**Background**

A tool-hire firm rents machines to councils, farmers and contractors who mow road banks, dams and ditches too steep to walk behind a mower. It needs a remote control crawler lawn mower, so that the operator can stand clear on level ground. Customers are untrained, hit stones and kerbs, and bring machines back wet and muddy. The firm's own depots do the repairs.

**Goals**

- Cut 550 mm wide, with the cutter turning at 3,000 rpm.
- Set the cutting height anywhere from 30 to 130 mm, by one person at standstill.
- Work on 45° banks facing up, down and across, at every cutting height, and hold still there.
- Travel at 2.5 km/h or more, with 1,000 W of traction power.
- Work an eight-hour hire day with no stop longer than five minutes to restore energy.
- Stop the tracks and bring the cutter to rest within 3 s when the radio signal is lost or the stop control is pressed.
- Survive stone strikes, and guard the cutter on all sides.
- Let a depot change cutting edges and tracks with hand tools within an hour.

**Constraints**

- 500 machines a year.
- No more than 1,050 mm wide, to pass field gates, 1,050 mm long for the firm's trailer bays, and 600 mm high for work under guard rails.
- No more than 160 kg ready to work.
- A 24 V electrical system, to suit the depots' chargers.
- Outdoor use in rain, dust, wet grass and vibration.
- The maker is a sheet-metal and welding shop. It keeps sheet in five gauges from 1.52 to 6.35 mm. Its deburring tumbler takes blanks up to 300 mm long; the edges of longer ones are brushed by hand.

**Design reasoning**

The bank sets nearly everything. I design to 132 kg, but my estimates by group add up to about 147 kg, so I use 147 for every load. On 45° the slope pulls with 147 × 9.81 × sin 45° = 1,020 N. The other load case is the whole machine standing on one track: 1.44 kN.

**Where the cutter goes**

A deck ahead of the tracks would keep the wheels off uncut grass. But the tracks are 914 mm long and the deck about 700, so the machine would pass 1.6 m against a limit of 1,050. The deck therefore hangs between the tracks. A 550 mm cut needs skirts 572 mm apart outside at the blade, which leaves 8 mm at each tip. I swell the skirts there and keep them 536 mm apart elsewhere. With tracks 148 mm wide the machine is 930 mm wide.

An all-battery machine would be quiet. Cutting and driving together can take 12 N m at 3,000 rpm, which is 3.8 kW. An hour of that in lead batteries of 240 Wh and 6 kg each weighs about 95 kg, and breaks the 160 kg limit. So a 196 cc petrol engine with a vertical shaft turns the cutter directly.

The engine sits on the deck, so no belt has to follow the cutting height. The price is that the tracks can't easily be driven from it, because the deck moves 130 mm up and down and 95 mm fore and aft. Hydraulic hoses could follow, but they add a pump, a tank and leaks for only 1,000 W. A cable follows more simply, so each track gets a 24 V, 500 W gear motor.

Two 12 V, 20 Ah batteries feed them. At the motors' rated 26 A each, they alone would last less than 20/52 h, or 23 minutes. A belt-driven 1,000 W alternator on the deck makes up most of the draw.

**Climbing, and standing still**

The sprocket has eleven teeth at 60 mm pitch, so the track's cords run at a radius of 105 mm. Standing on 45° asks 1,020 × 0.105 / 2 = 54 N m of each sprocket. Climbing asks about 59 with a tenth for rolling. The motor gives 1.59 N m × 44 × 0.85 = 59 N m continuously and 100 at the controller's limit. That leaves almost no margin, and at the full 160 kg a long climb would exceed the continuous rating. The motors' heating must be worked out before release, and larger ones fitted if it is too much. A spring-applied brake of 2.5 N m on each motor holds 2.5 × 44 = 110 N m, twice what is needed, and it works without power.

At 100 N m the track pulls with 950 N, 22 mm beyond the shaft's shoulder. At the shoulder that bends the 20 mm shaft to 27 MPa and twists it to 64, not counting the key seat or the track's own tension. The supplier must confirm the gearbox's own bearings for this overhung load.

Each track runs in a triangle, with the sprocket high and out of the stones, two idlers at the ends and one roller between. Each wheel has two 6204 bearings on a fixed axle. The end axles slide 45 mm in slots, pushed out by M8 screws, so a depot can slacken a track and lift it off.

The box at the rear draws the weight back. With 32 links to a track the rear idlers would stand 76 mm further forward, and at the highest cut the machine would go over backward at 42°. So each track has 34 links. At the highest cut I put the weight 290 mm ahead of the rear axles and 248 mm above the ground, and arctan (290 / 248) is 49°.

The 4° to spare allow 9.81 × cos 45° × (290 / 248 − 1) = 1.2 m/s² uphill. The controller spreads each start over 1.5 s, which takes 0.6. The brakes can stop the machine harder than that, and this could tip it while it backs down a bank. So the controller holds reverse to 0.6 km/h. A dead stop then lifts the weight by 0.6 mm at most, and it takes about 1.1 mm to go over, which a stop from 0.8 km/h could reach. The motors have no encoders, and a bank drives them faster than their voltage asks. So the controller must be one that works out their speed from voltage and current, and corrects it.

A folded beam and an inner cheek carry the wheels. A 4.76 mm side plate joins the beam to the frame 94 mm inboard of the track's middle. Standing on one track bends it with 1.44 kN × 94 mm = 135 N m. The motor's lower bolt holes leave 560 mm of plate, so that is 64 MPa. Two gussets stiffen the plate's foot. Open posts would be lighter, but the gear motor needs a broad, stiff face here anyway.

The frame is 70 × 30 × 2 tube. The rails break off at the gear motors, which dip below the rails' top, and the side plates carry the load past the gap.

**A deck that stays level**

Four screw jacks would lift the deck, but all four must be kept in step. Instead the deck hangs on four equal arms, 200 mm long. The front pair is welded to a cross tube, and tie rods bring the rear pair along, so the deck stays level by geometry.

Electric actuators could set the height, but this is done at standstill, and they would add two motors in the spray. Two turnbuckles do it at 3 mm a turn. The deck weighs about 420 N. At the highest cut it acts 195 mm from the pivots, against an 83 mm lever, so each turnbuckle carries about 500 N. The two must be turned alike, and the tommy bar must come out for the last two turns. Their shanks meet at a 20 mm cut and form the stop.

The arms turn in bronze bushes at the frame and at the deck, with shims on both sides that take up the width of the weldments.

**Stones**

A one-piece blade would send every strike into the crankshaft. I hang two blades on a carrier, 160 mm from the shaft, so that they fold back. Each weighs about 0.17 kg and pulls with 0.17 × 0.204 × 314² = 3.4 kN. The carrier's eye has 215 mm² to hold it, so 16 MPa in plain pull. The blade's edge runs 13 mm below its root, so the pull also bends both; that governs, and is still to be worked out. The tips run at 86 m/s. Skirts close the sides, and chain curtains let grass in at front and rear.

The engine shakes at 50 Hz. Two ribs 45 mm deep stiffen the 3.04 mm deck. As plain beams under 14.5 kg they give about 95 Hz in bounce. Their low ends and the engine's rocking bring this down, so it needs a test.

**Making 500 a year**

Laser cutting and folding suit the shop and need no special tools. All sheet is in its five gauges. Small blanks are tumbled, and the edges of longer ones are brushed. Frame parts are S235 and the box's walls are DC01, which folds tightly.

The wheels and sprockets are sand-cast ductile iron, with 2° of draft and 4 mm fillets. The wheels are turned at their hubs, bearing seats and running faces; the sprockets keep their cast teeth and are turned and broached at the hub. Axles, pins and spacers are turned from free-cutting bar. The blades are 42CrMo4, bent soft and then hardened to 45 HRC. Tracks, engine, gear motors, alternator, turnbuckles and switchgear are bought.

The box at the rear holds the electrics. It is ventilated and drained, not sealed. Four sleeved cables leave it, two through each grommet, and are tied down behind it. Those to the alternator and the engine hang slack enough for the lowest cut; the two to the gear motors stay on the frame.

The frame is welded and coated first. The electrics go in before the gear motors, while the front wall's screws can still be reached. Then come the wheels, motors, linkage and the finished deck, which rises from below and is pinned from inboard. The tracks go on over slack idlers, and the panel closes the box.

**Against the brief**

- Cut 550 mm at 3,000 rpm: the width is met, and the governor is set to that speed. Holding it in heavy grass is to be tested, since the alternator takes its share of the engine's 12 N m.
- Cutting height: met, 20 to 150 mm. One person can turn each barrel, at about 2 × 0.2 × 500 N × 10 mm = 2 N m. At the lowest cut the valve cover passes the front beam by only about 3 mm, so this gap must be checked on each frame.
- 45° banks: to be tested. Nose up I estimate that the machine tips at 57° with the lowest cut, 52° at 100 mm and 49° at 150. A machine that goes over backward rolls down on whoever is below. So before release a tilting test must show it standing beyond 45° at every cut, and bumps, sudden starts and dead stops in reverse must be tried on a bank with nobody below. The reverse speed down a 45° bank must be measured before those stops are tried. Across and nose down I estimate 62° and 59°. A dead stop nose down from 3.1 km/h lifts the weight by 10 of the 14 mm that tip it, so the controller must hold that speed too. Grip and the engine's lubrication at 45° are to be tested. Mower engines are seldom allowed such a slope, so the maker must approve it or the engine must change.
- Holding still: the brakes suffice, with 110 against 54 N m, but grip on wet grass is to be tested. It takes a friction of tan 45° = 1, so the tracks may need spikes, which aren't in the model yet.
- Speed and power: met forward, 2 × 500 W; 79 rpm × 0.66 m is 3.1 km/h at 28 V, and about 2.7 at 24 V. Reverse is held to 0.6, which misses the 2.5; the hire firm must be asked whether it will do.
- Hire day: to be tested. Refuelling is quick, but steady climbing draws 52 A against the alternator's 36, which empties the batteries in 20/16 = 1.25 h at most. If the day's average, still to be worked out, is above 36 A, the alternator must be bigger.
- Stopping: to be tested. Springs apply all three brakes when signal or supply fails or the stop button is pressed; I estimate 2 s for the blades.
- Stone strikes and guarding: to be tested.
- Depot work: to be tested. A blade hangs on one bolt.
- Size: met. Width is 930 mm of 1,050; length 949 of 1,050 with the deck swung forward at the lowest cut; height 529 of 600 with the throttle lever upright.
- Mass: not shown. The estimated 147 kg is only 8% under the limit, and 15 over my own aim. A fuelled machine must be weighed, and lightened if it is over 160.
- 24 V system and gauges: met, with two 12 V batteries in series and only the shop's five thicknesses.
- 500 a year: open until the hours per machine are worked out.
- Weather: to be tested, since the box is open to air. If spray gets in, the control board needs a sealed case.

design.py (build123d, millimetres) builds the pieces and their assembly, and ends with product, the parts list, where each made piece names the folder of its shop programs. Its other words: bodies: what moves as one, the first standing still; joins: how the copies of a body hold; joints: a tree, each at 0 in the pose drawn; stops: copies that meet at the end of a range; loops: pins that close a linkage; couples: gears, screws, belts and cables; rolls: how it runs on the floor; cables: drawn only; order: each copy with the way it comes from, and how far; show: about six seconds of the product at work; along: threaded on before the wire is fixed; yearly: how many are made in a year; spec: the ratings, loads, sizes and flows of such a product; drives: what moves each axis; tools: tool points with their payload. Part 1 of 4:

FILE: design.py
"""Remote control crawler lawn mower, 550 mm cut, with the cutting height set by two turnbuckles.

The front is -y. Right and left are as seen from behind: right is -x.
"""

import math
from functools import cache

from build123d import *


# ---------------------------------------------------------------- sizes
PANEL_T, BOX_T, DECK_T, PLATE_T, LEVER_T = 1.52, 1.9, 3.04, 4.76, 6.35  # stock gauges
BEND_R = {PANEL_T: 2, BOX_T: 2, DECK_T: 3.5, PLATE_T: 5}  # inside radius of each gauge
EDGE_BREAK = 0.3  # all cut edges: small blanks are tumbled, long ones brushed; drawn only on the long outlines that a hand meets
CLEAR = {3: 3.4, 4: 4.5, 5: 5.5, 6: 6.6, 8: 9, 10: 11}  # clearance holes
PITCH = {3: 0.5, 4: 0.7, 5: 0.8, 6: 1, 8: 1.25, 10: 1.5}
WASHER = {6: (6.4, 12, 1.6), 8: (8.4, 16, 1.6), 10: (10.5, 20, 2), 12: (13, 24, 2.5)}  # ISO 7089
HEXAGON = {4: (7, 2.8, 3.2), 6: (10, 4, 5.2), 8: (13, 5.3, 6.8), 10: (16, 6.4, 8.4)}  # across flats, head, nut
WELD_NUT = {5: (10, 4, 7), 6: (11, 5, 8)}  # DIN 929: across flats, height, the hole for its pilot
CLINCH_NUT = {4: (7.9, 2, 5.4), 6: (11, 4, 8.7)}  # across, height, the hole for its shank
SIDES = (-1, 1)  # right, left
ENDS = (-1, 1)  # front, rear

# Frame
FRAME_X, FRAME_FRONT, RAIL_END, RAIL_Z = 295, -380, 160, 258
REAR_RAIL_Y = 250  # the rails go on from here, behind the motors
TUBE_W, TUBE_H, TUBE_WALL, TUBE_R = 30, 70, 2, 4
RAIL_X, RAIL_TOP, RAIL_MID = FRAME_X - TUBE_W / 2, RAIL_Z + TUBE_H, RAIL_Z + TUBE_H / 2
MITRE_BREAK = 0.2  # the front beam's ends are deburred before welding
RAIL_HOLE, VENT_D = 12.2, 6  # for the pivot pins; drains each closed tube
SIDE_FRONT, SIDE_TOP, SIDE_OUT = -216, 323, FRAME_X + PLATE_T
GUSSET_Y, GUSSET_W, GUSSET_H = (-205, 115), 64, 70

# Running gear
TRACK_X, TRACK_W, TRACK_LINKS = 391, 148, 34
TRACK_Y = 38  # midway between the idlers; the rear ones stand far back, so that the machine doesn't tip nose up
LUG_H, BAND_T, HORN_H, HORN_X, LUG_X = 15, 12, 22, 23, 43
STRIP_W, CORE_L, CORE_W = 24, 116, 22  # the sunk strip between the lugs; a steel core lies between each two pockets
POCKET = (16, 28, 11.5)  # across, along, deep; the wheels' rims bridge it on a land at each side
CORD_AT = 2  # the steel cords, and so the pitch line, lie this far inside the rubber
TRACK_IN = LUG_H + BAND_T  # height of the running face above the floor
IDLER_Y, IDLER_R, ROLLER_R = 350, 80, 68  # from TRACK_Y; the cords are then 34 x 60 long
IDLER_Z, ROLLER_Z = TRACK_IN + IDLER_R, TRACK_IN + ROLLER_R
SPROCKET_Y, SPROCKET_Z, SPROCKET_R, SPROCKET_TEETH = 203, 282, 103, 11
SPROCKET_W, SPROCKET_HUB_D, SPROCKET_HUB = 20, 46, (-22, 14)
TOOTH_H, TOOTH_W, TOOTH_TIP, TOOTH_FLANK = 11, 14, 19, 18
SPROCKET_WEB, SPROCKET_RIM, DRAFT, CAST_FILLET = 10, 10, 2, 4
BEAM_HALF, BEAM_TOP, BEAM_BOTTOM, BEAM_END_Y, BEAM_END_R = 44, 150, 68, 366, 36
BEAM_GAP = BEAM_HALF - PLATE_T  # from the track's middle to each cheek; welded on gauge blocks
AXLE_SLOT = (320, 365)
WINDOW_W, WINDOW_L, IDLER_WINDOW_Y = 42, 140, 242
MUD_SLOT, MUD_SLOT_Y = (156, 36), 113  # in the inner cheeks
RIM_W, RIM_T, RIM_EDGE, WEB_T, HUB_D, HUB_L, HUB_TURNED = 30, 6, 1, 7, 62, 58, 14
BEARING_BORE, BEARING_D, BEARING_W, BEARING_RING = 20, 47, 14, 28.6  # 6204
BEARING_SEAT = BEARING_D - 0.02  # N7
BEARING_AT = 9  # from the wheel's middle to each bearing
CIRCLIP_T, CIRCLIP_GROOVE_D, CIRCLIP_GROOVE_W = 1.75, 49.5, 2  # DIN 472, 47
FORK_PLAY, LEAD_IN = 0.4, 1  # a wheel enters its coated fork with this play a side, which the axle bolts then close
AXLE_HALF, AXLE_COLLAR_D, AXLE_THREAD = BEAM_GAP - FORK_PLAY - 0.3, 26, 24
AXLE_SPACER = (BEARING_BORE + 0.5, AXLE_COLLAR_D + 1, BEAM_GAP - FORK_PLAY - BEARING_AT - BEARING_W, LEAD_IN)  # bore, outside, length, chamfer
TENSION_LUG_Y, TENSION_LUG, TENSION_OFF, TENSION_REACH, TENSION_SCREW_L = 252, 29, 18, 25, 120

# Gear motors
MOTOR_RISE, MOTOR_R, BELL_R, GEARBOX_R = 85, 52, 55, 62
MOTOR_HOLES = [(y, z) for y in (-24, 24) for z in (10, -40)]  # from the output
MOTOR_PILOT_D, OUTPUT_D, OUTPUT_KEY, OUTPUT_KEY_L = 26, 20, 6, 32
CAN, BELL_L = (-88, -4), 15  # from the mounting face
BRAKE_R, BRAKE_L = 38, 26  # the spring-applied brake on the armature's free end, under the end bell
MOTOR_PLUG_D, MOTOR_PLUG_H, MOTOR_PLUG_SUNK = 13, 10, 5
OUTPUT_SHOULDER = TRACK_X + SPROCKET_HUB[0] - SIDE_OUT

# Lift
PIVOT_Y, PIVOT_Z = (-302, -2), 310
ARM = (151, -131)  # from a pivot to its deck pin
LINK = (50, 66)  # to the tie rod's pin
TUBE_AT = (30, 107)  # to the cross tube
ANCHOR = (-88, 362)  # the turnbuckle's pin on the rail
CROSS_TUBE_D, CROSS_TUBE_WALL = 22, 2.5
PIN_D, LINK_PIN_D, PIN_PLAY, GRIP_PLAY, SPLIT_PIN_D = 12, 10, 0.1, 0.6, 3.2
BUSH_D, BUSH_PRESS, BUSH_FLANGE_D, BUSH_FLANGE, END_PLAY = 16, 0.04, 24, 2, 0.5
SHIM_D, SHIM = 18, 2  # a pack lies on each side of a bush; shims go from one to the other to suit the weldments' widths
CRANK_X = FRAME_X - TUBE_W - END_PLAY - SHIM - BUSH_FLANGE - LEVER_T  # inner faces
DECK_LUG_X = CRANK_X - END_PLAY - SHIM - BUSH_FLANGE - LEVER_T
ARM_EYE_R, SPRING_PIN_D, SPRING_PIN_LEAN = 14, 3, 20  # a spring pin through the arm's eye holds the deck pin
CHEEK_X, BRIDGE_AT, BRIDGE_W = 292, 44, 30
CRANK_MID, CROSS_TUBE_L = CRANK_X + LEVER_T / 2, 2 * (CHEEK_X + LEVER_T + 3)
FORK_W, FORK_L, FORK_NECK_D, FORK_THREAD = 20, 60, 18, 15  # DIN 71752, 10 x 40
TIE_ROD_L, TIE_ROD_THREAD = PIVOT_Y[1] - PIVOT_Y[0] - 2 * (FORK_L - FORK_THREAD), 32
EYE_W, EYE_D, BARREL_L, BARREL_D, THIN_NUT = 12, 22, 98, 17, 5
EYE_L = 72.7  # the two shanks meet in the barrel at the lowest cut
ANCHOR_GAP = EYE_W + 1.2
LINK_SPACER = (LINK_PIN_D + 0.5, 18, CHEEK_X - RAIL_X - EYE_W / 2 - END_PLAY)
LEVER_TILT = math.degrees(math.atan2(*TUBE_AT))
PINS = {  # diameter, grip under the head, head diameter and height
    "Front pivot pin": (PIN_D, FRAME_X - CRANK_X + SHIM + GRIP_PLAY, 24, 5),
    "Rear pivot pin": (PIN_D, SIDE_OUT - CRANK_X + SHIM + GRIP_PLAY, 24, 5),
    "Deck pin": (PIN_D, CRANK_X - DECK_LUG_X + SHIM + END_PLAY, 20, 5),
    "Link pin": (LINK_PIN_D, CHEEK_X + LEVER_T - CRANK_MID + FORK_W / 2 + GRIP_PLAY, 18, 5),
    "Clevis pin": (LINK_PIN_D, ANCHOR_GAP + 2 * PLATE_T + GRIP_PLAY, 16, 3),
}
PIN_TAIL = 6  # past the split pin

# Deck
BLADE_Y, DECK_TOP, SKIRT_BOTTOM, DECK_X, DECK_HALF = -54, 160, 47, 268, 331
DECK_UNDER = DECK_TOP - DECK_T
LIP_L, LIP_ANGLE = 25, 45
BULGE, BULGE_FLAT, BULGE_END = 18, 60, 130  # the skirts swell round the blade
RIB_Y, RIB_H, RIB_STEP, RIB_END = (-122, 94), 45, (110, 145), 25  # from the blade; they lift the engine's modes above its 50 Hz
LUG_TAB = 20  # finds its slot in the deck
CUT_W, CUT_Z, CUT_RANGE = 550, 62, (20, 150)  # skirts and chains reach below the cut
CARRIER_Z, CARRIER_R, CARRIER_END_R, SWING_R, DRIVE_BOLT_R = 78, 48, 22, 160, 35
SWING_D, SWING_L, SWING_FLANGE_D, SWING_FLANGE, SWING_BORE = 18, 3.5, 30, 2.5, 10.2  # the bush that a blade swings on
BLADE_T, BLADE_W, BLADE_BEND_R, BLADE_BEVEL, BLADE_LAND = DECK_T, 50, 7, 30, 0.4
BLADE_Z = CARRIER_Z - (SWING_L + BLADE_T) / 2  # under the blade's root
BLADE_SET, SET_AT, SET_ANGLE = BLADE_Z - CUT_Z, 28, 25  # the edge is the lowest part that turns
BLADE_EDGE_AT, WING, WING_L, WING_ANGLE = 62, (66, 96), 20, 27  # from the swing bolt
BOSS_D, BOSS_FLANGE_D, BOSS_FLANGE, PULLEY_Z = 44, 90, 12, 116
PILOT_D, PILOT_PLAY, PILOT_L = 38, 0.05, 5.5  # centres the carrier
SHAFT_D, SHAFT_END, SHAFT_KEY, SHAFT_KEY_L = 25, 80, 8, 56  # the engine's keyed shaft
BLADE_BOLT_D, BLADE_BOLT_L, BLADE_WASHER = 9.525, 31.75, (10, 48, 5)  # 3/8-24 x 1 1/4
ENGINE_BOLT_R, ENGINE_BOLT_ANGLES, ENGINE_PILOT_D = 101.5, (30, 150, 270), 70  # 203 circle
ALTERNATOR_Y, ALTERNATOR_R, ALTERNATOR_EAR_X, ALTERNATOR_EAR_H, ALTERNATOR_H = 173, 62, 94, 18, 150  # for a belt SPZ 710
TAKE_UP = 15  # the alternator slides so far each way
ALTERNATOR_SHAFT_D, ALTERNATOR_KEY, ALTERNATOR_KEY_L = 17, 5, 22
ENGINE_PULLEY_D, ALTERNATOR_PULLEY_D, PULLEY_RIM, PULLEY_L, PULLEY_HUB_D = 100, 70, 16, 34, 40
GROOVE_W, GROOVE_DEPTH, BELT_H = 9.7, 11, 8  # SPZ, ISO 4183
GROOVE_ANGLE = {ENGINE_PULLEY_D: 38, ALTERNATOR_PULLEY_D: 34}
PUSH_LUG_Y, PUSH_Z = 132, 13
GUARD_X, GUARD_Z, GUARD_FLANGE, GUARD_Y = 58, 104, 21, (-130, 231)
GUARD_BOLTS = [(x, y) for x in (-71, 71) for y in (-118, 26, 215)]
ENGINE_PLUG_AT = (200, -20)
COVER_X, COVER_Y, COVER_TOP, COVER_FOOT = 136, (102, 270), 382, 26
COVER_BOLTS = [(x, y) for x in (-151, 151) for y in (117, 255)]
CHAINS, CHAIN_STEP, CHAIN_PITCH, CHAIN_WIRE, CHAIN_W = 19, 26.5, 28, 3.5, 14  # DIN 5685 long link; a strand swung inward stays short of the blades
CHAIN_Y, CHAIN_Z, CHAIN_BOLT_Y, CHAIN_BOLT_Z = 326, 148, 309, 131  # from the blade; top of the rail

# Control box
BOX_X, BOX_Y, BOX_Z, BOX_RIM = 300, (351, 470), (235, 476), 20
BOX_MID, WALL_Y, FLOOR_Z = sum(BOX_Z) / 2, BOX_Y[0] + BOX_T, BOX_Z[0] + BOX_T
PANEL_Y, PANEL_GAP = 465, 1  # inner face
DEVICE_BODY, DEVICE_DEEP = 22, 30  # the controls' depth behind the panel's face, without and with their terminals
PANEL_SCREWS = [(x, BOX_MID + z) for x in (-230, 0, 230) for z in (-93, 93)]
LAMP, STOP_BUTTON, START_BUTTON = (2, 405), (2, 321), (-194, 321)
SOCKET, ROCKER, METER = (-76, 405), (-76, 321), (-194, 405)
BUTTON_HOLE, SOCKET_HOLE, SOCKET_EARS, ROCKER_HOLE, METER_HOLE = 22.5, 23, 40, (14, 30), (58, 29)
LOUVRES, LOUVRE_X, LOUVRE_STEP, LOUVRE = 7, 123, 17.5, (104, 11, 5)
GROMMET_X, GROMMET_Z, GROMMET_HOLE = 279, 445, 26
FAN_AT, FAN_HOLES, FILTER_AT, FILTER_HOLES = (410, 358), 71.5, (404, 360), 82.5
THROTTLE_AT, THROTTLE_HOLES, THROTTLE_EAR = (412, 438), 64, 8
CONTACTOR_AT, CONTACTOR_HOLES = (-94.5, 437), 45
PLATE_X, PLATE_Z, PLATE_SCREWS = (-290, -122), (304, 414), [(x, z) for x in (-262, -162) for z in (347, 383)]
DIN_X, DIN_Z, DIN_STUDS, DIN_STUD_L = (-289, -195), 365, (-275, -210), 8
BLOCK_X, BREAKER_X, BREAKER_W = -265, (-234, -211.5), (18, 27)  # control and main breaker
BATTERY, BATTERY_X, BATTERY_BOLT_X, BATTERY_BOLT_L = (181, 77, 167), (-13.5, 174.5), (-112, 273), 180
BATTERY_PAD, BATTERY_CUSHION = (10, 60, 120), (3, 120, 300)  # foam between the two and on the wall takes up their makers' tolerance
BATTERY_Y, BATTERY_TOP, BATTERY_BOLT_Y = WALL_Y + 2 + BATTERY[1] / 2, FLOOR_Z + BATTERY[2], 384
CONTROLLER_AT, CONTROLLER, CONTROLLER_HOLES = (-208, 400), (140, 80, 36), (124, 60)
BOARD_AT, BOARD, BOARD_HOLES, BOARD_T = (-158, 359), (68, 104), (60, 96), 1.6
STANDOFF_D, STANDOFF_L = 4.2, 10
BOARD_PLUGS = {"supply": (15, 43, 0), "engine": (-10, 43, 0), "stop": (-26, 29, 90), "brakes": (-3, 30, 0), "contactor": (-27, 12, 90),
               "fan": (-27, 0, 90), "panel": (-27, -20, 90), "controller": (27, -24, 90), "receiver": (0, -44, 0)}  # middle and turn on the board
RECEIVER_AT, FUSES_AT, TERMINALS_AT = (-158, 289), (-15, 440), (178, 440)
FUSES, TERMINALS, ENGINE_PLUG, STUD_SPAN, STUD_L, EAR_T = (56, 20, 20), (56, 18, 20), (56, 18, 22), 69, 12, 3
TIE_AT, TIE_W, TIE_T, TIE_EDGE, TIE_SLOT = 5, 4.8, 1.3, -10.3, -16  # from the wall, and from the grommet's axis
SLEEVE_R, SLEEVE_OFF = 5, 5.3  # two sleeved cables lie above each other in a grommet
AERIAL_D, AERIAL_OFF = 1.5, 8


# ---------------------------------------------------------------- shapes that several pieces share
def polar(r, degrees, about=(0, 0)):
    return about[0] + r * math.cos(math.radians(degrees)), about[1] + r * math.sin(math.radians(degrees))


def grid(w, h, about=(0, 0)):
    return [(about[0] + i * w / 2, about[1] + j * h / 2) for i in SIDES for j in SIDES]


def wrap(*circles):
    """The outline of a band laid round circles (x, y, r), which are listed counter-clockwise."""
    pairs = list(zip(circles, circles[1:] + circles[:1]))
    out = [math.degrees(math.atan2(b[1] - a[1], b[0] - a[0]) - math.acos((a[2] - b[2]) / math.dist(a[:2], b[:2]))) for a, b in pairs]
    with BuildSketch() as band:
        with BuildLine():
            for (a, b), way, next_way in zip(pairs, out, out[1:] + out[:1]):
                Line(polar(a[2], way, a), polar(b[2], way, b))
                CenterArc(b[:2], b[2], way, (next_way - way) % 360)
        make_face()
    return band.sketch


def folded(t, *points, radius=None):
    """The section of bent sheet. The points are the sharp corners of one face; the metal lies to their left."""
    corners, radius = [Vector(p) for p in points], radius or BEND_R[t]
    ways = [(b - a).normalized() for a, b in zip(corners, corners[1:])]
    left = [Vector(-w.Y, w.X) for w in ways]
    other = [p + (a + b) * (t / (1 + a.dot(b))) for p, a, b in zip(corners, left[:1] + left, left + left[-1:])]
    with BuildSketch() as section:
        Polygon(*corners, *other[::-1], align=None)
        for p, q, a, b in zip(corners[1:], other[1:], ways, ways[1:]):
            outer, inner = (p, q) if a.cross(b).Z > 0 else (q, p)
            fillet(section.vertices().sort_by_distance(outer)[0], radius + t)
            fillet(section.vertices().sort_by_distance(inner)[0], radius)
    return section.sketch if section.face().normal_at().Z > 0 else Sketch([-section.face()])


def break_edges(sheet, t, size):
    """Chamfers a sheet piece's outline on both skins. Size 0 leaves the blank as it is cut."""
    skins = [face for face in sheet.faces() if all(abs(e.length - t) > 0.01 for e in face.edges())]
    rims = [e for face in skins for e in face.outer_wire().edges()]
    if size:
        chamfer([e for e in rims if rims.count(e) == 1], size)


def turned(*points):
    """The half section (radius, height) of a round piece, to revolve about z."""
    with BuildSketch(Plane.XZ) as section:
        Polygon(*points, align=None)
    return section.sketch


def tube_section():
    with BuildSketch() as section:
        RectangleRounded(TUBE_W, TUBE_H, TUBE_R)
        RectangleRounded(TUBE_W - 2 * TUBE_WALL, TUBE_H - 2 * TUBE_WALL, TUBE_R - TUBE_WALL, mode=Mode.SUBTRACT)
    return section.sketch


def keyway(bore, key):
    """Width of a DIN 6885 keyway in a hub, and its reach from the axis."""
    return key + 0.04, bore / 2 + {5: 2.3, 6: 2.8, 8: 3.3}[key]


def keyed_bore(bore, key):
    with BuildSketch() as hole:
        Circle(bore / 2)
        Rectangle(*keyway(bore, key)[::-1], align=(Align.MIN, Align.CENTER))
    return hole.sketch


KEY_SIZES = {5: (5, 3), 6: (6, 3.5), 8: (7, 4)}  # DIN 6885: height, depth in the shaft
UP = (Align.CENTER, Align.CENTER, Align.MIN)
DOWN = (Align.CENTER, Align.CENTER, Align.MAX)


def key_seat(shaft, key, length, z):
    with BuildPart() as seat:
        with BuildSketch(Plane.YZ.offset(shaft / 2 - KEY_SIZES[key][1])):
            with Locations((0, z)):
                SlotOverall(length, key, rotation=90)
        extrude(amount=key)
    return seat.part


# ---------------------------------------------------------------- frame
def make_front_beam():
    with BuildPart() as beam:
        extrude(Plane.YZ * tube_section(), FRAME_X, both=True)
        for s in SIDES:
            split(bisect_by=Plane((s * RAIL_X, 0, 0), z_dir=(-s, -1, 0)))
        fillet([e for face in beam.faces() if face.inner_wires() for e in face.outer_wire().edges()], MITRE_BREAK)
    return beam.part


def make_right_rail():
    with BuildPart() as rail:
        extrude(Plane.XZ.offset(-RAIL_END) * tube_section(), RAIL_END - FRAME_FRONT)
        split(bisect_by=Plane((0, FRAME_FRONT + TUBE_W / 2, 0), z_dir=(-1, 1, 0)))
        with BuildSketch(Plane.YZ):
            with Locations(*[(y, PIVOT_Z - RAIL_MID) for y in PIVOT_Y]):
                Circle(RAIL_HOLE / 2)
        extrude(amount=TUBE_W, both=True, mode=Mode.SUBTRACT)
        with Locations((0, RAIL_END - TUBE_W, 0)):
            Cylinder(VENT_D / 2, TUBE_H, align=DOWN, mode=Mode.SUBTRACT)
    return rail.part


def make_left_rail():
    with BuildPart() as rail:
        add(mirror(make_right_rail(), Plane.YZ, mode=Mode.PRIVATE))
    return rail.part


REAR_RAIL_L = BOX_Y[0] - TUBE_W - REAR_RAIL_Y


def make_rear_rail():
    with BuildPart() as rail:
        extrude(Plane.XZ * tube_section(), REAR_RAIL_L / 2, both=True)
        Cylinder(VENT_D / 2, TUBE_H, align=DOWN, mode=Mode.SUBTRACT)
    return rail.part


def make_cross_member():
    with BuildPart() as member:
        extrude(Plane.YZ * tube_section(), FRAME_X, both=True)
        Cylinder(VENT_D / 2, TUBE_H, align=DOWN, mode=Mode.SUBTRACT)
    return member.part


def make_rail_cap():
    with BuildPart() as cap:
        with BuildSketch():
            RectangleRounded(TUBE_W - 2, TUBE_H - 2, TUBE_R - 1)
        extrude(amount=DECK_T)
    return cap.part


def make_side_plate(edge=EDGE_BREAK):
    upper, lower, tip, tail, heel = 46, 56, 3, 440, 372  # two arcs blend the front edge into the rail and the beam
    waist = (SIDE_FRONT, RAIL_Z - upper)
    with BuildPart() as plate:
        with BuildSketch():
            with BuildLine():
                Polyline((SIDE_FRONT - upper, RAIL_Z), (SIDE_FRONT - upper, RAIL_Z + tip), (SIDE_FRONT, RAIL_Z + tip), (SIDE_FRONT, SIDE_TOP),
                         (BOX_Y[0], SIDE_TOP), (BOX_Y[0], BOX_Z[0]), (tail, BOX_Z[0]), (tail, BOX_Z[0] - 6))
                RadiusArc((tail, BOX_Z[0] - 6), (heel, BEAM_TOP + 10), -70)
                Polyline((heel, BEAM_TOP + 10), (heel - 10, BEAM_TOP), (SIDE_FRONT - lower, BEAM_TOP), (SIDE_FRONT - lower, BEAM_TOP + tip))
                RadiusArc((SIDE_FRONT - lower, BEAM_TOP + tip), (SIDE_FRONT, BEAM_TOP + tip + lower), -lower)
                Line((SIDE_FRONT, BEAM_TOP + tip + lower), waist)
                RadiusArc(waist, (SIDE_FRONT - upper, RAIL_Z), -upper)
            make_face()
            with Locations((SPROCKET_Y, SPROCKET_Z + MOTOR_RISE)):
                Circle(BELL_R + 2, mode=Mode.SUBTRACT)
            with Locations((SPROCKET_Y, SPROCKET_Z)):
                Circle(MOTOR_PILOT_D / 2 + 0.2, mode=Mode.SUBTRACT)
                with Locations(*MOTOR_HOLES):
                    Circle(CLEAR[8] / 2, mode=Mode.SUBTRACT)
            with Locations((PIVOT_Y[1], PIVOT_Z)):
                Circle(PIN_D / 2 + 0.5, mode=Mode.SUBTRACT)
        extrude(amount=PLATE_T)
        break_edges(plate, PLATE_T, edge)
    return plate.part


def make_gusset():
    with BuildPart() as gusset:
        with BuildSketch():
            Polygon((8, 0), (GUSSET_W, 0), (GUSSET_W, 6), (6, GUSSET_H), (0, GUSSET_H), (0, 8), align=None)
        extrude(amount=PLATE_T)
    return gusset.part


def cheek_outline(top):
    """A round-ended cheek of the track beam, with the slots of the end axles and the roller's hole."""
    with BuildSketch() as cheek:
        with Locations((0, BEAM_BOTTOM + BEAM_END_R)):
            SlotCenterToCenter(2 * BEAM_END_Y, 2 * BEAM_END_R)
        with Locations((0, top)):
            Rectangle(2 * BEAM_END_Y, top - IDLER_Z, align=(Align.CENTER, Align.MAX))
        with Locations(*[(e * sum(AXLE_SLOT) / 2, IDLER_Z) for e in ENDS]):
            SlotCenterToCenter(AXLE_SLOT[1] - AXLE_SLOT[0], CLEAR[10], mode=Mode.SUBTRACT)
        with Locations((0, ROLLER_Z)):
            Circle(CLEAR[10] / 2, mode=Mode.SUBTRACT)
    return cheek.sketch


def make_track_beam(edge=EDGE_BREAK):
    """Top and outer cheek in one fold; x = 0 is the middle of the track."""
    inner = FRAME_X - TRACK_X
    with BuildPart() as beam:
        extrude(Plane.XZ * folded(PLATE_T, (BEAM_HALF, BEAM_BOTTOM), (BEAM_HALF, BEAM_TOP), (inner, BEAM_TOP)), BEAM_END_Y + BEAM_END_R, both=True)
        extrude(Plane.YZ * cheek_outline(BEAM_TOP), -2 * inner, both=True, mode=Mode.INTERSECT)
        fillet(beam.edges().filter_by(Axis.Z).group_by(Axis.X)[0], 20)
        with BuildSketch(Plane.XY.offset(BEAM_TOP)):
            SlotOverall(WINDOW_L, WINDOW_W, rotation=90)
            with Locations(*[(0, e * (IDLER_WINDOW_Y + IDLER_R)) for e in ENDS]):
                SlotOverall(2 * IDLER_R, WINDOW_W, rotation=90)
        extrude(amount=-PLATE_T, mode=Mode.SUBTRACT)
        break_edges(beam, PLATE_T, edge)
    return beam.part


def make_inner_cheek():
    with BuildPart() as cheek:
        with BuildSketch():
            add(cheek_outline(BEAM_TOP - PLATE_T))
            with Locations((0, IDLER_Z)), GridLocations(2 * MUD_SLOT_Y, 0, 2, 1):
                SlotOverall(*MUD_SLOT, mode=Mode.SUBTRACT)
        extrude(amount=PLATE_T)
    return cheek.part


def make_tension_lug():
    with BuildPart() as lug:
        with BuildSketch() as outline:
            Rectangle(TENSION_LUG, TENSION_LUG, align=(Align.CENTER, Align.MIN))
            fillet(outline.vertices().group_by(Axis.Y)[-1], 3)
            with Locations((0, TENSION_OFF)):
                Circle(CLEAR[8] / 2, mode=Mode.SUBTRACT)
        extrude(amount=PLATE_T)
    return lug.part


def make_anchor_lug():
    high = ANCHOR[1] - RAIL_TOP
    with BuildPart() as lug:
        with BuildSketch():
            add(wrap((-12, -1, 3), (42, -1, 6), (0, high, 14)))
            split(bisect_by=Plane.XZ, keep=Keep.BOTTOM)
            with Locations((0, high)):
                Circle(LINK_PIN_D / 2 + 0.15, mode=Mode.SUBTRACT)
        extrude(amount=PLATE_T)
    return lug.part


# ---------------------------------------------------------------- running gear
def wheel_section(radius):
    """Half of a cast wheel's section: a hub, a web and a rim that runs between the track's horns."""
    lean = math.tan(math.radians(DRAFT))
    hub, rim, web, neck = HUB_D / 2, RIM_W / 2, WEB_T / 2, HUB_L / 2 - HUB_TURNED
    return [(hub - 0.5, HUB_L / 2), (hub, HUB_L / 2 - 0.5), (hub, neck), (hub + 2, neck), (hub + 2 + neck * lean, web),
            (radius - RIM_T - rim * lean, web), (radius - RIM_T, rim), (radius - RIM_EDGE, rim), (radius, rim - RIM_EDGE)]


def make_wheel(radius):
    half = [(BEARING_SEAT / 2, HUB_L / 2 - 1), (BEARING_SEAT / 2 + 0.5, HUB_L / 2), *wheel_section(radius)]
    with BuildPart() as wheel:
        with BuildSketch(Plane.XZ) as section:
            Polygon(*half, *[(r, -z) for r, z in half[::-1]], align=None)
            fillet([v for v in section.vertices() if abs(abs(v.Y) - WEB_T / 2) < 0.01], CAST_FILLET)
        revolve(axis=Axis.Z)
        with Locations(*[(0, 0, s * (BEARING_AT + BEARING_W + CIRCLIP_GROOVE_W / 2)) for s in SIDES]):
            Cylinder(CIRCLIP_GROOVE_D / 2, CIRCLIP_GROOVE_W, mode=Mode.SUBTRACT)
    return wheel.part


def make_idler():
    return make_wheel(IDLER_R)


def make_roller():
    return make_wheel(ROLLER_R)


def make_axle():
    r, collar = BEARING_BORE / 2, AXLE_COLLAR_D / 2
    half = [(0, AXLE_HALF), (r - 0.5, AXLE_HALF), (r, AXLE_HALF - 1), (r, BEARING_AT), (collar, BEARING_AT)]
    with BuildPart() as axle:
        revolve(turned(*half, *[(x, -z) for x, z in half[::-1]]), Axis.Z)
        for s in SIDES:
            with Locations(Plane((0, 0, s * AXLE_HALF), z_dir=(0, 0, s))):
                Cylinder(5, AXLE_THREAD, align=DOWN, mode=Mode.SUBTRACT)
                Cylinder((10 - PITCH[10]) / 2, AXLE_THREAD + 5, align=DOWN, mode=Mode.SUBTRACT)
    return axle.part


def make_sleeve(bore, outside, length):
    with BuildPart() as sleeve:
        Cylinder(outside / 2, length, align=UP)
        Hole(bore / 2)
    return sleeve.part


def make_axle_spacer():
    """The chamfer leads the wheel in between the cheeks."""
    with BuildPart() as spacer:
        add(make_sleeve(*AXLE_SPACER[:3]))
        chamfer(spacer.edges().group_by(Axis.Z)[-1].sort_by(SortBy.RADIUS)[-1], LEAD_IN)
    return spacer.part


def make_tension_bracket():
    """Lies on the cheek under the axle's bolt; its upstand carries the tension screw toward +y."""
    with BuildPart() as bracket:
        extrude(Plane.YZ * folded(DECK_T, (-15, 0), (TENSION_REACH, 0), (TENSION_REACH, TENSION_LUG)), 14, both=True)
        chamfer(bracket.edges().filter_by(Axis.Z).group_by(Axis.Y)[0], 6)
        Hole(CLEAR[10] / 2)
        with Locations(Plane.XZ.offset(-TENSION_REACH)), Locations((0, TENSION_OFF)):
            Hole(4.15)
    return bracket.part


def make_sprocket():
    """Four spokes inside a broad, toothed rim; the long end of the hub faces the gear motor."""
    hub, web, rim, inside = SPROCKET_HUB_D / 2, SPROCKET_WEB / 2, SPROCKET_W / 2, SPROCKET_R - SPROCKET_RIM
    tip, root = TOOTH_TIP / 2, TOOTH_TIP / 2 + (TOOTH_H + 4) * math.tan(math.radians(TOOTH_FLANK))
    with BuildPart() as sprocket:
        with BuildSketch():
            Circle(SPROCKET_R)
        extrude(amount=-SPROCKET_HUB[0], taper=DRAFT)
        with BuildSketch() as windows:
            Circle(SPROCKET_R - 19)
            Circle(38, mode=Mode.SUBTRACT)
            for angle in (0, 90):
                Rectangle(2 * SPROCKET_R, 24, rotation=angle, mode=Mode.SUBTRACT)
            fillet(windows.vertices(), 9)
        extrude(amount=-SPROCKET_HUB[0], taper=-DRAFT, mode=Mode.SUBTRACT)
        mirror(about=Plane.XY)
        with BuildSketch(Plane.XZ) as section:
            Polygon((0, SPROCKET_HUB[0]), (hub, SPROCKET_HUB[0]), (hub, -rim), (hub + 2, -rim), (hub + 6, -web), (inside - 4, -web), (inside, -rim),
                    (SPROCKET_R + 10, -rim), (SPROCKET_R + 10, rim), (inside, rim), (inside - 4, web), (hub + 6, web), (hub + 2, rim),
                    (hub + 1.5, SPROCKET_HUB[1]), (0, SPROCKET_HUB[1]), align=None)
            fillet([v for v in section.vertices() if abs(abs(v.Y) - web) < 0.01], CAST_FILLET)
        revolve(axis=Axis.Z, mode=Mode.INTERSECT)
        with BuildSketch():
            with PolarLocations(SPROCKET_R, SPROCKET_TEETH, start_angle=-90):
                Polygon((-4, -root), (TOOTH_H, -tip), (TOOTH_H, tip), (-4, root), align=None)
        extrude(amount=TOOTH_W / 2, taper=DRAFT, both=True)
        on_rim = [e for e in sprocket.edges() if all(abs(math.hypot(p.X, p.Y) - SPROCKET_R) < 0.4 for p in (e @ 0, e @ 1))]
        fillet([e for e in on_rim if 0.1 < abs(e.center().Z) < TOOTH_W / 2 + 0.1], 2)  # the teeth's roots
        extrude(keyed_bore(OUTPUT_D, OUTPUT_KEY), SPROCKET_HUB_D, both=True, mode=Mode.SUBTRACT)
    return sprocket.part


def track_loop(out):
    return wrap((TRACK_Y - IDLER_Y, IDLER_Z, IDLER_R + out), (TRACK_Y + IDLER_Y, IDLER_Z, IDLER_R + out), (SPROCKET_Y, SPROCKET_Z, SPROCKET_R + out))


def make_track():
    """Rubber track 148 x 60 x 34: zigzag lugs outside; inside, steel cores with guide horns, and the sprocket's pockets between them."""
    root = [(-30.5, -15), (-23, -16), (-21, -27), (-1, -27), (2, -17), (13, -10), (30.5, -12)]
    ridge = [(-28, -7), (-17, -8), (-16, -17), (-7, -17), (-6, -7.5), (11, 0), (28, -2)]
    with BuildPart() as lug:
        for high, half in ((-4.5, root), (LUG_H, ridge)):
            with BuildSketch(Plane.XY.offset(BAND_T / 2 + high)):
                Polygon(*half, *[(-u, -v) for u, v in half], align=None)
        loft(ruled=True)
    with BuildPart() as horn:
        with BuildSketch(Plane.YZ):
            Polygon((-12, 2 - BAND_T / 2), (-4, -BAND_T / 2 - HORN_H), (4, -BAND_T / 2 - HORN_H), (12, 2 - BAND_T / 2), align=None)
        extrude(amount=6.5, both=True)
        with BuildSketch(Plane.XY.offset(2 - BAND_T / 2)):
            with Locations(((CORE_L / 2 - HORN_X) / 2, 0)):
                SlotOverall(CORE_L / 2 - HORN_X, CORE_W)
        extrude(amount=-4)  # the core's end stands out of the band
    cord = track_loop(CORD_AT).wire()
    crown = cord.param_at_point((SPROCKET_Y, SPROCKET_Z + SPROCKET_R + CORD_AT, 0))
    places = [(crown + k / 2 / TRACK_LINKS) % 1 for k in range(2 * TRACK_LINKS)]
    frames = [Plane(cord @ p, x_dir=(0, 0, 1), z_dir=(cord % p).cross(Vector(0, 0, 1))) for p in places]
    frames = [f if f.z_dir.dot(f.origin - cord.center(CenterOf.MASS)) > 0 else Plane(f.origin, f.x_dir, -f.z_dir) for f in frames]
    frames = [f.offset(BAND_T / 2 - CORD_AT) for f in frames]
    with BuildPart() as track:
        extrude(track_loop(BAND_T) - track_loop(0), TRACK_W / 2, both=True)
        extrude(track_loop(BAND_T + 1) - track_loop(BAND_T - 2), STRIP_W / 2, both=True, mode=Mode.SUBTRACT)
        with Locations(*frames[1::2]):
            with Locations((0, 0, POCKET[2] + 1.5 - BAND_T / 2)):
                Box(POCKET[0] + 4, POCKET[1] + 3, 6, align=DOWN)  # a skin over each pocket
            with Locations((0, 0, POCKET[2] - BAND_T / 2)):
                Box(*POCKET[:2], 2 * BAND_T, align=DOWN, mode=Mode.SUBTRACT)
            with PolarLocations(0, 2, start_angle=-30, angular_range=120):
                Box(1.4, 22, 2 * BAND_T, mode=Mode.SUBTRACT)  # slit to shed mud
        with Locations(*frames[1::8]), GridLocations((TRACK_W + STRIP_W) / 2, 0, 2, 1), Locations((0, 0, BAND_T / 2)):
            Box((TRACK_W - STRIP_W) / 2 - 2, 1, 1.4)  # the mould's seams
        with Locations(*frames[::2]):
            with GridLocations(2 * LUG_X, 0, 2, 1):
                add(lug.part)
            with PolarLocations(HORN_X, 2):
                add(horn.part)
        split(bisect_by=Plane.XZ, keep=Keep.BOTTOM)  # the lugs are pressed flat on the floor
    return track.part


# The gear motor's origin is on its output axis, in the face that lies on the side plate; z points outboard.
def make_gearbox():
    with BuildPart() as gearbox:
        extrude(wrap((0, 0, GEARBOX_R), (0, MOTOR_RISE, BELL_R)), 14)
        with Locations((0, MOTOR_RISE)):
            Cylinder(BELL_R, -CAN[1], align=DOWN)
        revolve(turned((0, 14), (GEARBOX_R, 14), (GEARBOX_R - 2, 44), (GEARBOX_R - 8, 50), (24, 50), (22, 62), (0, 62)), Axis.Z)
        Cylinder(MOTOR_PILOT_D / 2, 4, align=DOWN)
        with Locations(*MOTOR_HOLES):
            Cylinder(4, 18, align=UP, mode=Mode.SUBTRACT)
        with Locations((0, 0, 50)), PolarLocations(44, 6):
            Cylinder(4, 3, align=UP)
        with Locations((0, 0, 20)):
            Cylinder(12.55, 50, align=UP, mode=Mode.SUBTRACT)
    return gearbox.part


def make_motor_can():
    with BuildPart() as can:
        with Locations((0, MOTOR_RISE, CAN[0])):
            Cylinder(MOTOR_R, CAN[1] - CAN[0], align=UP)
        add(make_motor_brake(), mode=Mode.SUBTRACT)
    return can.part


def make_motor_brake():
    """Springs clamp its disc; the coil frees it."""
    with BuildPart() as brake:
        with Locations((0, MOTOR_RISE, CAN[0] - BELL_L + 3)):
            Cylinder(BRAKE_R, BRAKE_L, align=UP)
    return brake.part


MOTOR_SOCKET = Plane((0, MOTOR_RISE + BELL_R, CAN[0] - BELL_L / 2), z_dir=(0, 1, 0))


def make_motor_plug():
    """Keyed, in a rubber boot: two poles for the armature and two for the brake."""
    r = MOTOR_PLUG_D / 2
    with BuildPart() as plug:
        revolve(MOTOR_SOCKET * turned((0, -MOTOR_PLUG_SUNK), (r, -MOTOR_PLUG_SUNK), (r, 4), (SLEEVE_R + 0.5, MOTOR_PLUG_H), (0, MOTOR_PLUG_H)),
                Axis(MOTOR_SOCKET.origin, MOTOR_SOCKET.z_dir))
    return plug.part


def make_motor_end_bell():
    with BuildPart() as bell:
        with Locations((0, MOTOR_RISE, CAN[0])):
            Cylinder(BELL_R, BELL_L, align=DOWN)
        chamfer(bell.edges().group_by(Axis.Z)[0], 3)
        with BuildSketch(Plane((0, MOTOR_RISE, CAN[0] - BELL_L), z_dir=(0, 0, -1))):
            Circle(38)
            Circle(35, mode=Mode.SUBTRACT)
            Circle(19)
            with PolarLocations(27, 12):
                Rectangle(20, 2.5)
        extrude(amount=2.5)
        with Locations((0, MOTOR_RISE, CAN[0] - BELL_L)), PolarLocations(45, 2):
            Cylinder(4, 4, align=DOWN)
        add([make_motor_brake(), make_motor_plug()], mode=Mode.SUBTRACT)
    return bell.part


OUTPUT_END = OUTPUT_SHOULDER + SPROCKET_HUB[1] - SPROCKET_HUB[0] - 1
OUTPUT_KEY_AT = (OUTPUT_SHOULDER + OUTPUT_END) / 2


def make_output_shaft():
    r = OUTPUT_D / 2 - 0.015
    with BuildPart() as shaft:
        revolve(turned((0, 20), (12.5, 20), (12.5, OUTPUT_SHOULDER), (r, OUTPUT_SHOULDER), (r, OUTPUT_END - 1), (r - 1, OUTPUT_END),
                       (4, OUTPUT_END), (4, OUTPUT_END - 22), (0, OUTPUT_END - 22)), Axis.Z)
        add(key_seat(OUTPUT_D, OUTPUT_KEY, OUTPUT_KEY_L, OUTPUT_KEY_AT), mode=Mode.SUBTRACT)
    return shaft.part


# ---------------------------------------------------------------- lift
def crank_outline(*lever):
    """A bell crank about its pivot: the arm that carries the deck, and the lever round the circles given."""
    with BuildSketch() as crank:
        add(wrap((0, 0, 17), (*ARM, ARM_EYE_R)))
        add(wrap(*lever))
        Circle(BUSH_D / 2, mode=Mode.SUBTRACT)
        with Locations(ARM):
            Circle(PIN_D / 2, mode=Mode.SUBTRACT)
        with Locations(LINK):
            Circle(LINK_PIN_D / 2 + 0.15, mode=Mode.SUBTRACT)
    return crank.sketch


SPRING_PIN_WAY = Plane((*ARM, LEVER_T / 2), z_dir=polar(1, SPRING_PIN_LEAN))


def make_front_crank():
    with BuildPart() as crank:
        extrude(crank_outline((0, 0, 17), (*LINK, 13), (*TUBE_AT, 17.5)), LEVER_T)
        with Locations(TUBE_AT):
            Hole(CROSS_TUBE_D / 2 + 0.15)
        with Locations(SPRING_PIN_WAY):
            Cylinder(SPRING_PIN_D / 2, 3 * ARM_EYE_R, mode=Mode.SUBTRACT)
    return crank.part


def make_rear_crank():
    with BuildPart() as crank:
        extrude(crank_outline((0, 0, 14), (*LINK, 12)), LEVER_T)
        with Locations(SPRING_PIN_WAY):
            Cylinder(SPRING_PIN_D / 2, 3 * ARM_EYE_R, mode=Mode.SUBTRACT)
    return crank.part


def make_lever_cheek():
    """Stands outboard of the front crank and carries the far end of the link pin."""
    foot = polar(BRIDGE_AT + 6, 90 - LEVER_TILT)
    with BuildPart() as cheek:
        extrude(wrap((*polar(-12, -LEVER_TILT, foot), 6), (*polar(14, -LEVER_TILT, foot), 6), (*LINK, 13), (*TUBE_AT, 17.5)), LEVER_T)
        with Locations(TUBE_AT):
            Hole(CROSS_TUBE_D / 2 + 0.15)
        with Locations(LINK):
            Hole(LINK_PIN_D / 2 + 0.15)
    return cheek.part


def make_lever_bridge():
    with BuildPart() as bridge:
        Box(CHEEK_X - CRANK_X - LEVER_T, BRIDGE_W, PLATE_T, align=UP)
    return bridge.part


def make_cross_tube():
    return make_sleeve(CROSS_TUBE_D - 2 * CROSS_TUBE_WALL, CROSS_TUBE_D, CROSS_TUBE_L)


def make_bush():
    r, flange = (BUSH_D + BUSH_PRESS) / 2, BUSH_FLANGE_D / 2
    with BuildPart() as bush:
        revolve(turned((PIN_D / 2, -LEVER_T), (r - 0.3, -LEVER_T), (r, -LEVER_T + 0.6), (r, 0), (flange, 0), (flange, BUSH_FLANGE), (PIN_D / 2, BUSH_FLANGE)), Axis.Z)
    return bush.part


def split_pin_at(name):
    """From under a pin's head to its cross hole: the grip, a washer and half the split pin, or half the crank that a deck pin ends in."""
    d, grip = PINS[name][:2]
    return grip + (LEVER_T / 2 if name == "Deck pin" else WASHER[d][2] + SPLIT_PIN_D / 2)


def make_pin(name):
    d, grip, head, high = PINS[name]
    r, end = (d - PIN_PLAY) / 2, -split_pin_at(name) - PIN_TAIL
    with BuildPart() as pin:
        revolve(turned((0, end), (r - 1, end), (r, end + 1), (r, 0), (head / 2, 0), (head / 2, high - 0.8), (head / 2 - 0.8, high), (0, high)), Axis.Z)
        with Locations((0, 0, -split_pin_at(name))):
            Cylinder(SPLIT_PIN_D / 2, 2 * d, rotation=(0, 90, 0), mode=Mode.SUBTRACT)
    return pin.part


def make_front_pivot_pin():
    return make_pin("Front pivot pin")


def make_rear_pivot_pin():
    return make_pin("Rear pivot pin")


def make_deck_pin():
    return make_pin("Deck pin")


def make_link_pin():
    return make_pin("Link pin")


def make_clevis_pin():
    return make_pin("Clevis pin")


def make_link_spacer():
    return make_sleeve(*LINK_SPACER)


def make_tie_rod():
    with BuildPart() as rod:
        Cylinder(5, TIE_ROD_L)
        chamfer(rod.edges().filter_by(GeomType.CIRCLE), 1)
    return rod.part


def make_fork():
    """The pin lies along x; the thread runs along +z."""
    with BuildPart() as fork:
        with Locations((0, 0, -12)):
            Box(FORK_W, FORK_W, FORK_L - 3, align=UP)
        chamfer(fork.edges().group_by(Axis.Z)[0].filter_by(Axis.X), 5)
        Cylinder(FORK_NECK_D / 2, FORK_L, align=UP)
        Box(10, FORK_W, 80, mode=Mode.SUBTRACT)
        Cylinder(5, FORK_L, align=UP, mode=Mode.SUBTRACT)
        Cylinder(LINK_PIN_D / 2, FORK_W, rotation=(0, 90, 0), mode=Mode.SUBTRACT)
    return fork.part

def make_fork_pin():
    """A pin on a leaf spring, whose clip snaps over the fork's neck."""
    side, leaf, neck, clip_at = FORK_W / 2, 0.6, FORK_NECK_D / 2, FORK_L - 12
    with BuildPart() as pin:
        with BuildSketch(Plane.YZ.offset(side)):
            add(wrap((0, 0, 7.5), (0, clip_at + 4, 4)))
        extrude(amount=leaf)
        with Locations(Plane.YZ.offset(side + 2.5)):
            Cylinder((LINK_PIN_D - PIN_PLAY) / 2, FORK_W + 4, align=DOWN)
        with BuildSketch(Plane.XY.offset(clip_at)):
            Circle(neck + leaf)
            Rectangle(side + leaf, 8, align=(Align.MIN, Align.CENTER))
            Circle(neck, mode=Mode.SUBTRACT)
            Rectangle(side, FORK_NECK_D - 1, align=(Align.MAX, Align.CENTER), mode=Mode.SUBTRACT)
        extrude(amount=8)
    return pin.part


def make_tube_cap():
    with BuildPart() as cap:
        Cylinder(CROSS_TUBE_D / 2, 3, align=UP)
        fillet(cap.edges().group_by(Axis.Z)[-1], 2)
        Cylinder(CROSS_TUBE_D / 2 - CROSS_TUBE_WALL + 0.02, 12, align=DOWN)
    return cap.part


def make_eye_bolt():
    with BuildPart() as eye:
        Cylinder(EYE_D / 2, EYE_W, rotation=(0, 90, 0))
        chamfer(eye.edges().filter_by(GeomType.CIRCLE), 0.8)
        Cylinder(5, EYE_L, align=UP)
        Cylinder(LINK_PIN_D / 2, EYE_W, rotation=(0, 90, 0), mode=Mode.SUBTRACT)
    return eye.part


def make_turnbuckle_barrel():
    """A closed barrel with a tommy hole, and a lock nut at each end."""
    r, half = BARREL_D / 2, BARREL_L / 2
    with BuildPart() as barrel:
        revolve(turned((0, -half), (r - 1.5, -half), (r, 14 - half), (r, half - 14), (r - 1.5, half), (0, half)), Axis.Z)
        for s in SIDES:
            with BuildSketch(Plane((0, 0, s * half), z_dir=(0, 0, s))):
                RegularPolygon(HEXAGON[10][0] / 2, 6, major_radius=False)
            extrude(amount=THIN_NUT)
        Hole(5)
        Cylinder(2.5, BARREL_D, rotation=(0, 90, 0), mode=Mode.SUBTRACT)
    return barrel.part


# ---------------------------------------------------------------- deck
def skirt_line():
    """The outer face of the left skirt in plan, about the blade."""
    half = [(DECK_X + BULGE, BULGE_FLAT), (DECK_X, BULGE_END), (DECK_X, DECK_HALF - 4)]
    return [(x, -y) for x, y in half[::-1]] + half


def make_deck_plate(edge=EDGE_BREAK):
    """The origin is on the blade's axis, in the top face; a lip is folded down at each end."""
    lip = polar(LIP_L, -LIP_ANGLE, (DECK_HALF, 0))
    plan = [(DECK_X, -2 * DECK_HALF), *skirt_line()[1:-1], (DECK_X, 2 * DECK_HALF)]
    with BuildPart() as deck:
        extrude(Plane.YZ * folded(DECK_T, lip, (DECK_HALF, 0), (-DECK_HALF, 0), (-lip[0], lip[1])), DECK_X + BULGE, both=True)
        with BuildSketch():
            Polygon(*plan, *[(-x, y) for x, y in plan[::-1]], align=None)
            Circle(ENGINE_PILOT_D / 2 + 0.25, mode=Mode.SUBTRACT)
            with Locations(*[polar(ENGINE_BOLT_R, a) for a in ENGINE_BOLT_ANGLES]):
                Circle(CLEAR[8] / 2, mode=Mode.SUBTRACT)
            with Locations((0, ALTERNATOR_Y - BLADE_Y)):
                SlotCenterToCenter(2 * TAKE_UP, 50, rotation=90, mode=Mode.SUBTRACT)
                with GridLocations(2 * ALTERNATOR_EAR_X, 0, 2, 1):
                    RectangleRounded(CLEAR[8], 2 * TAKE_UP + CLEAR[8], 1, mode=Mode.SUBTRACT)  # keeps a square neck from turning
            with Locations(*[(x, y - BLADE_Y) for x, y in GUARD_BOLTS + COVER_BOLTS]):
                Circle(WELD_NUT[6][2] / 2, mode=Mode.SUBTRACT)
            with Locations((ENGINE_PLUG_AT[0], ENGINE_PLUG_AT[1] - BLADE_Y)), GridLocations(0, STUD_SPAN, 1, 2):
                Circle(2, mode=Mode.SUBTRACT)
            with Locations(*[(s * (DECK_LUG_X + LEVER_T / 2), y + ARM[0] - BLADE_Y) for s in SIDES for y in PIVOT_Y]):
                Rectangle(LEVER_T + 0.4, LUG_TAB + 0.4, mode=Mode.SUBTRACT)
        extrude(amount=2 * LIP_L, both=True, mode=Mode.INTERSECT)
        fillet([e for e in deck.edges() if abs(e.length - DECK_T) < 0.01 and e.center().Z < lip[1]], 8)
        break_edges(deck, DECK_T, edge)
    return deck.part


def make_skirt(edge=EDGE_BREAK):
    with BuildPart() as skirt:
        extrude(folded(DECK_T, *skirt_line()), SKIRT_BOTTOM - DECK_UNDER)
        with BuildSketch(Plane.YZ):
            with Locations(*[(e * CHAIN_BOLT_Y, CHAIN_BOLT_Z - DECK_UNDER) for e in ENDS]):
                Circle(CLEAR[8] / 2)
        extrude(amount=DECK_X, mode=Mode.SUBTRACT)
        break_edges(skirt, DECK_T, edge)
    return skirt.part


def make_deck_lug():
    high = PIVOT_Z + ARM[1] - DECK_TOP
    with BuildPart() as lug:
        with BuildSketch():
            add(wrap((-20, -high - 2, 6), (20, -high - 2, 6), (0, 0, 16)))
            split(bisect_by=Plane.XZ.offset(high), keep=Keep.BOTTOM)
            with Locations((0, -high)):
                Rectangle(LUG_TAB, 2 * (DECK_T - 0.5))
            Circle(BUSH_D / 2, mode=Mode.SUBTRACT)
        extrude(amount=LEVER_T)
    return lug.part


def make_deck_rib(edge=EDGE_BREAK):
    """Stands across the deck: one under it ahead of the engine, and one on it behind, where the belt runs below."""
    half = [(DECK_X - DECK_T - 5, 0), (DECK_X - DECK_T - 5, RIB_END), (RIB_STEP[1], RIB_END), (RIB_STEP[0], RIB_H)]
    with BuildPart() as rib:
        with BuildSketch():
            Polygon(*half, *[(-x, y) for x, y in half[::-1]], align=None)
        extrude(amount=PLATE_T)
        break_edges(rib, PLATE_T, edge)
    return rib.part


def make_push_lug():
    """Tapped for the screw that pushes the alternator back to tension the belt."""
    with BuildPart() as lug:
        with BuildSketch() as outline:
            Rectangle(28, PUSH_Z + 12, align=(Align.CENTER, Align.MIN))
            fillet(outline.vertices().group_by(Axis.Y)[-1], 6)
            with Locations((0, PUSH_Z)):
                Circle(3, mode=Mode.SUBTRACT)
        extrude(amount=LEVER_T)
    return lug.part


CHAIN_RAIL_X, CHAIN_RAIL_W, CHAIN_RAIL_H, RUNG_W, RUNG_L = DECK_X - DECK_T, 26, 24, 5, 8


def make_chain_rail(edge=EDGE_BREAK):
    """An angle with a tab folded down at each end, and a ladder along its outer edge; a chain hangs on each rung."""
    x, drop, rungs = CHAIN_RAIL_X, CHAIN_BOLT_Z - CHAIN_Z, CHAIN_BOLT_Y - CHAIN_Y
    back = CHAIN_RAIL_W / 2 + BEND_R[DECK_T] + DECK_T
    with BuildPart() as rail:
        extrude(Plane.XZ * folded(DECK_T, (x, drop - 13), (x, 0), (-x, 0), (-x, drop - 13)), CHAIN_RAIL_W / 2, both=True)
        break_edges(rail, DECK_T, edge)
        with BuildPart() as angle:
            extrude(Plane.YZ * folded(DECK_T, (back, -CHAIN_RAIL_H), (back, 0), (rungs - RUNG_L / 2 - 5, 0)), x - 12, both=True)
            break_edges(angle, DECK_T, edge)
        with BuildSketch():
            with Locations((0, rungs)), GridLocations(CHAIN_STEP, 0, CHAINS, 1), GridLocations(RUNG_W + 6, 0, 2, 1):
                Rectangle(6, RUNG_L)
        extrude(amount=-DECK_T, mode=Mode.SUBTRACT)
        with Locations((0, 0, drop)):
            Cylinder(CLEAR[8] / 2, 2 * x, rotation=(0, 90, 0), mode=Mode.SUBTRACT)
    return rail.part


def make_chain():
    """Three long links, hanging from the origin."""  # the links swing freely
    wire = (Plane.XZ * SlotOverall(CHAIN_PITCH + CHAIN_WIRE, CHAIN_W - CHAIN_WIRE, rotation=90)).wire()
    with BuildPart() as link:
        with BuildSketch(Plane(wire @ 0, z_dir=wire % 0)):
            Circle(CHAIN_WIRE / 2)
        sweep(path=wire)
    with BuildPart() as chain:
        for k in range(3):
            with Locations(Location((0, 0, -CHAIN_PITCH / 2 - k * (CHAIN_PITCH + 0.3)), (0, 0, 90 * k))):
                add(link.part)
    return chain.part


def make_alternator_cover(edge=EDGE_BREAK):
    """Stands on the deck over the alternator."""
    x, high = COVER_X, COVER_TOP - DECK_TOP
    foot = [(x + COVER_FOOT, PANEL_T), (x, PANEL_T), (x, high)]
    with BuildPart() as cover:
        extrude(Plane.XZ.offset(-COVER_Y[1]) * folded(PANEL_T, *foot, *[(-u, v) for u, v in foot[::-1]]), COVER_Y[1] - COVER_Y[0])
        with BuildSketch(Plane.YZ):
            with Locations((180, high - 62)), GridLocations(13.5, 0, 7, 1):
                SlotOverall(44, 5, rotation=90)
        extrude(amount=x, both=True, mode=Mode.SUBTRACT)
        with Locations(*COVER_BOLTS):
            Hole(CLEAR[6] / 2 + 0.5)
        break_edges(cover, PANEL_T, edge)
    return cover.part


def make_cover_back():
    with BuildPart() as back:
        with BuildSketch() as outline:
            Rectangle(2 * (COVER_X - PANEL_T), COVER_TOP - DECK_TOP - PANEL_T - 6, align=(Align.CENTER, Align.MAX))
            fillet(outline.vertices().group_by(Axis.Y)[-1], BEND_R[PANEL_T])
            with Locations((-COVER_X + 30, -50)):
                Circle(GROMMET_HOLE / 2, mode=Mode.SUBTRACT)  # the alternator's cable
        extrude(amount=PANEL_T)
    return back.part


def make_guard(front, rear, edge=0):
    """A hat section under the deck that keeps the grass off the belt. It parts at the crankshaft, to come off with the blades in place."""
    half = [(GUARD_X, GUARD_Z - DECK_UNDER), (GUARD_X, -PANEL_T), (GUARD_X + GUARD_FLANGE, -PANEL_T)]
    with BuildPart() as guard:
        extrude(Plane.XZ.offset(-rear) * folded(PANEL_T, *[(-u, v) for u, v in half[::-1]], *half), rear - front)
        with Locations((0, BLADE_Y)):
            Hole(BOSS_D / 2 + 3)
        with Locations(*GUARD_BOLTS):
            Hole(CLEAR[6] / 2 + 0.2)
        break_edges(guard, PANEL_T, edge)
    return guard.part


def make_belt_guard(edge=EDGE_BREAK):
    return make_guard(BLADE_Y + 0.5, GUARD_Y[1], edge)


def make_guard_nose():
    return make_guard(GUARD_Y[0], BLADE_Y - 0.5)


def make_guard_end():
    """Closes an end of the belt guard."""
    with BuildPart() as end:
        with BuildSketch() as outline:
            Rectangle(2 * (GUARD_X - PANEL_T), DECK_UNDER - GUARD_Z - PANEL_T - 1, align=(Align.CENTER, Align.MIN))
            fillet(outline.vertices().group_by(Axis.Y)[0], BEND_R[PANEL_T])
        extrude(amount=PANEL_T)
    return end.part


def groove_half(depth, diameter=ENGINE_PULLEY_D):
    return GROOVE_W / 2 - depth * math.tan(math.radians(GROOVE_ANGLE[diameter] / 2))


def make_pulley(diameter, bore, key):
    r, mid, root = diameter / 2, PULLEY_RIM / 2, groove_half(GROOVE_DEPTH, diameter)
    with BuildPart() as pulley:
        revolve(turned((0, 0), (r - 0.5, 0), (r, 0.5), (r, mid - GROOVE_W / 2), (r - GROOVE_DEPTH, mid - root), (r - GROOVE_DEPTH, mid + root),
                       (r, mid + GROOVE_W / 2), (r, PULLEY_RIM), (PULLEY_HUB_D / 2, PULLEY_RIM), (PULLEY_HUB_D / 2, PULLEY_L - 0.5),
                       (PULLEY_HUB_D / 2 - 0.5, PULLEY_L), (0, PULLEY_L)), Axis.Z)
        extrude(keyed_bore(bore, key), PULLEY_L, mode=Mode.SUBTRACT)
    return pulley.part


def make_engine_pulley():
    return make_pulley(ENGINE_PULLEY_D, SHAFT_D, SHAFT_KEY)


def make_alternator_pulley():
    return make_pulley(ALTERNATOR_PULLEY_D, ALTERNATOR_SHAFT_D, ALTERNATOR_KEY)


def make_belt():
    loop = lambda sunk: wrap((0, 0, ENGINE_PULLEY_D / 2 - sunk), (0, ALTERNATOR_Y - BLADE_Y, ALTERNATOR_PULLEY_D / 2 - sunk))
    start = Plane((0, -ENGINE_PULLEY_D / 2, 0), x_dir=(0, 1, 0), z_dir=(1, 0, 0))
    with BuildPart() as belt:
        with BuildSketch(start):
            Polygon((0, -groove_half(0)), (BELT_H, -groove_half(BELT_H)), (BELT_H, groove_half(BELT_H)), (0, groove_half(0)), align=None)
        sweep(path=loop(0).wire())
    return belt.part


BOSS_L = PULLEY_Z - CARRIER_Z - LEVER_T


def make_blade_boss():
    r, flange, pilot = BOSS_D / 2, BOSS_FLANGE_D / 2, (PILOT_D - PILOT_PLAY) / 2
    with BuildPart() as boss:
        revolve(turned((0, -PILOT_L), (pilot - 0.5, -PILOT_L), (pilot, 0.5 - PILOT_L), (pilot, 0), (flange - 0.5, 0), (flange, 0.5), (flange, BOSS_FLANGE),
                       (r + 2, BOSS_FLANGE), (r, BOSS_FLANGE + 2), (r, BOSS_L - 0.5), (r - 0.5, BOSS_L), (0, BOSS_L)), Axis.Z)
        extrude(keyed_bore(SHAFT_D, SHAFT_KEY), BOSS_L, both=True, mode=Mode.SUBTRACT)
        with PolarLocations(DRIVE_BOLT_R, 2, start_angle=90):
            Hole(4)
    return boss.part


def make_blade_carrier(edge=EDGE_BREAK):
    """A blade swings under each end. It is balanced with its blades, as a set."""
    with BuildPart() as carrier:
        with BuildSketch():
            for s in SIDES:
                add(wrap((0, 0, CARRIER_R), (s * SWING_R, 0, CARRIER_END_R)))
            Circle(PILOT_D / 2, mode=Mode.SUBTRACT)
            with PolarLocations(SWING_R, 2):
                Circle(SWING_BORE / 2, mode=Mode.SUBTRACT)
            with PolarLocations(DRIVE_BOLT_R, 2, start_angle=90):
                Circle(CLEAR[8] / 2, mode=Mode.SUBTRACT)
        extrude(amount=LEVER_T)
        break_edges(carrier, LEVER_T, edge)
    return carrier.part
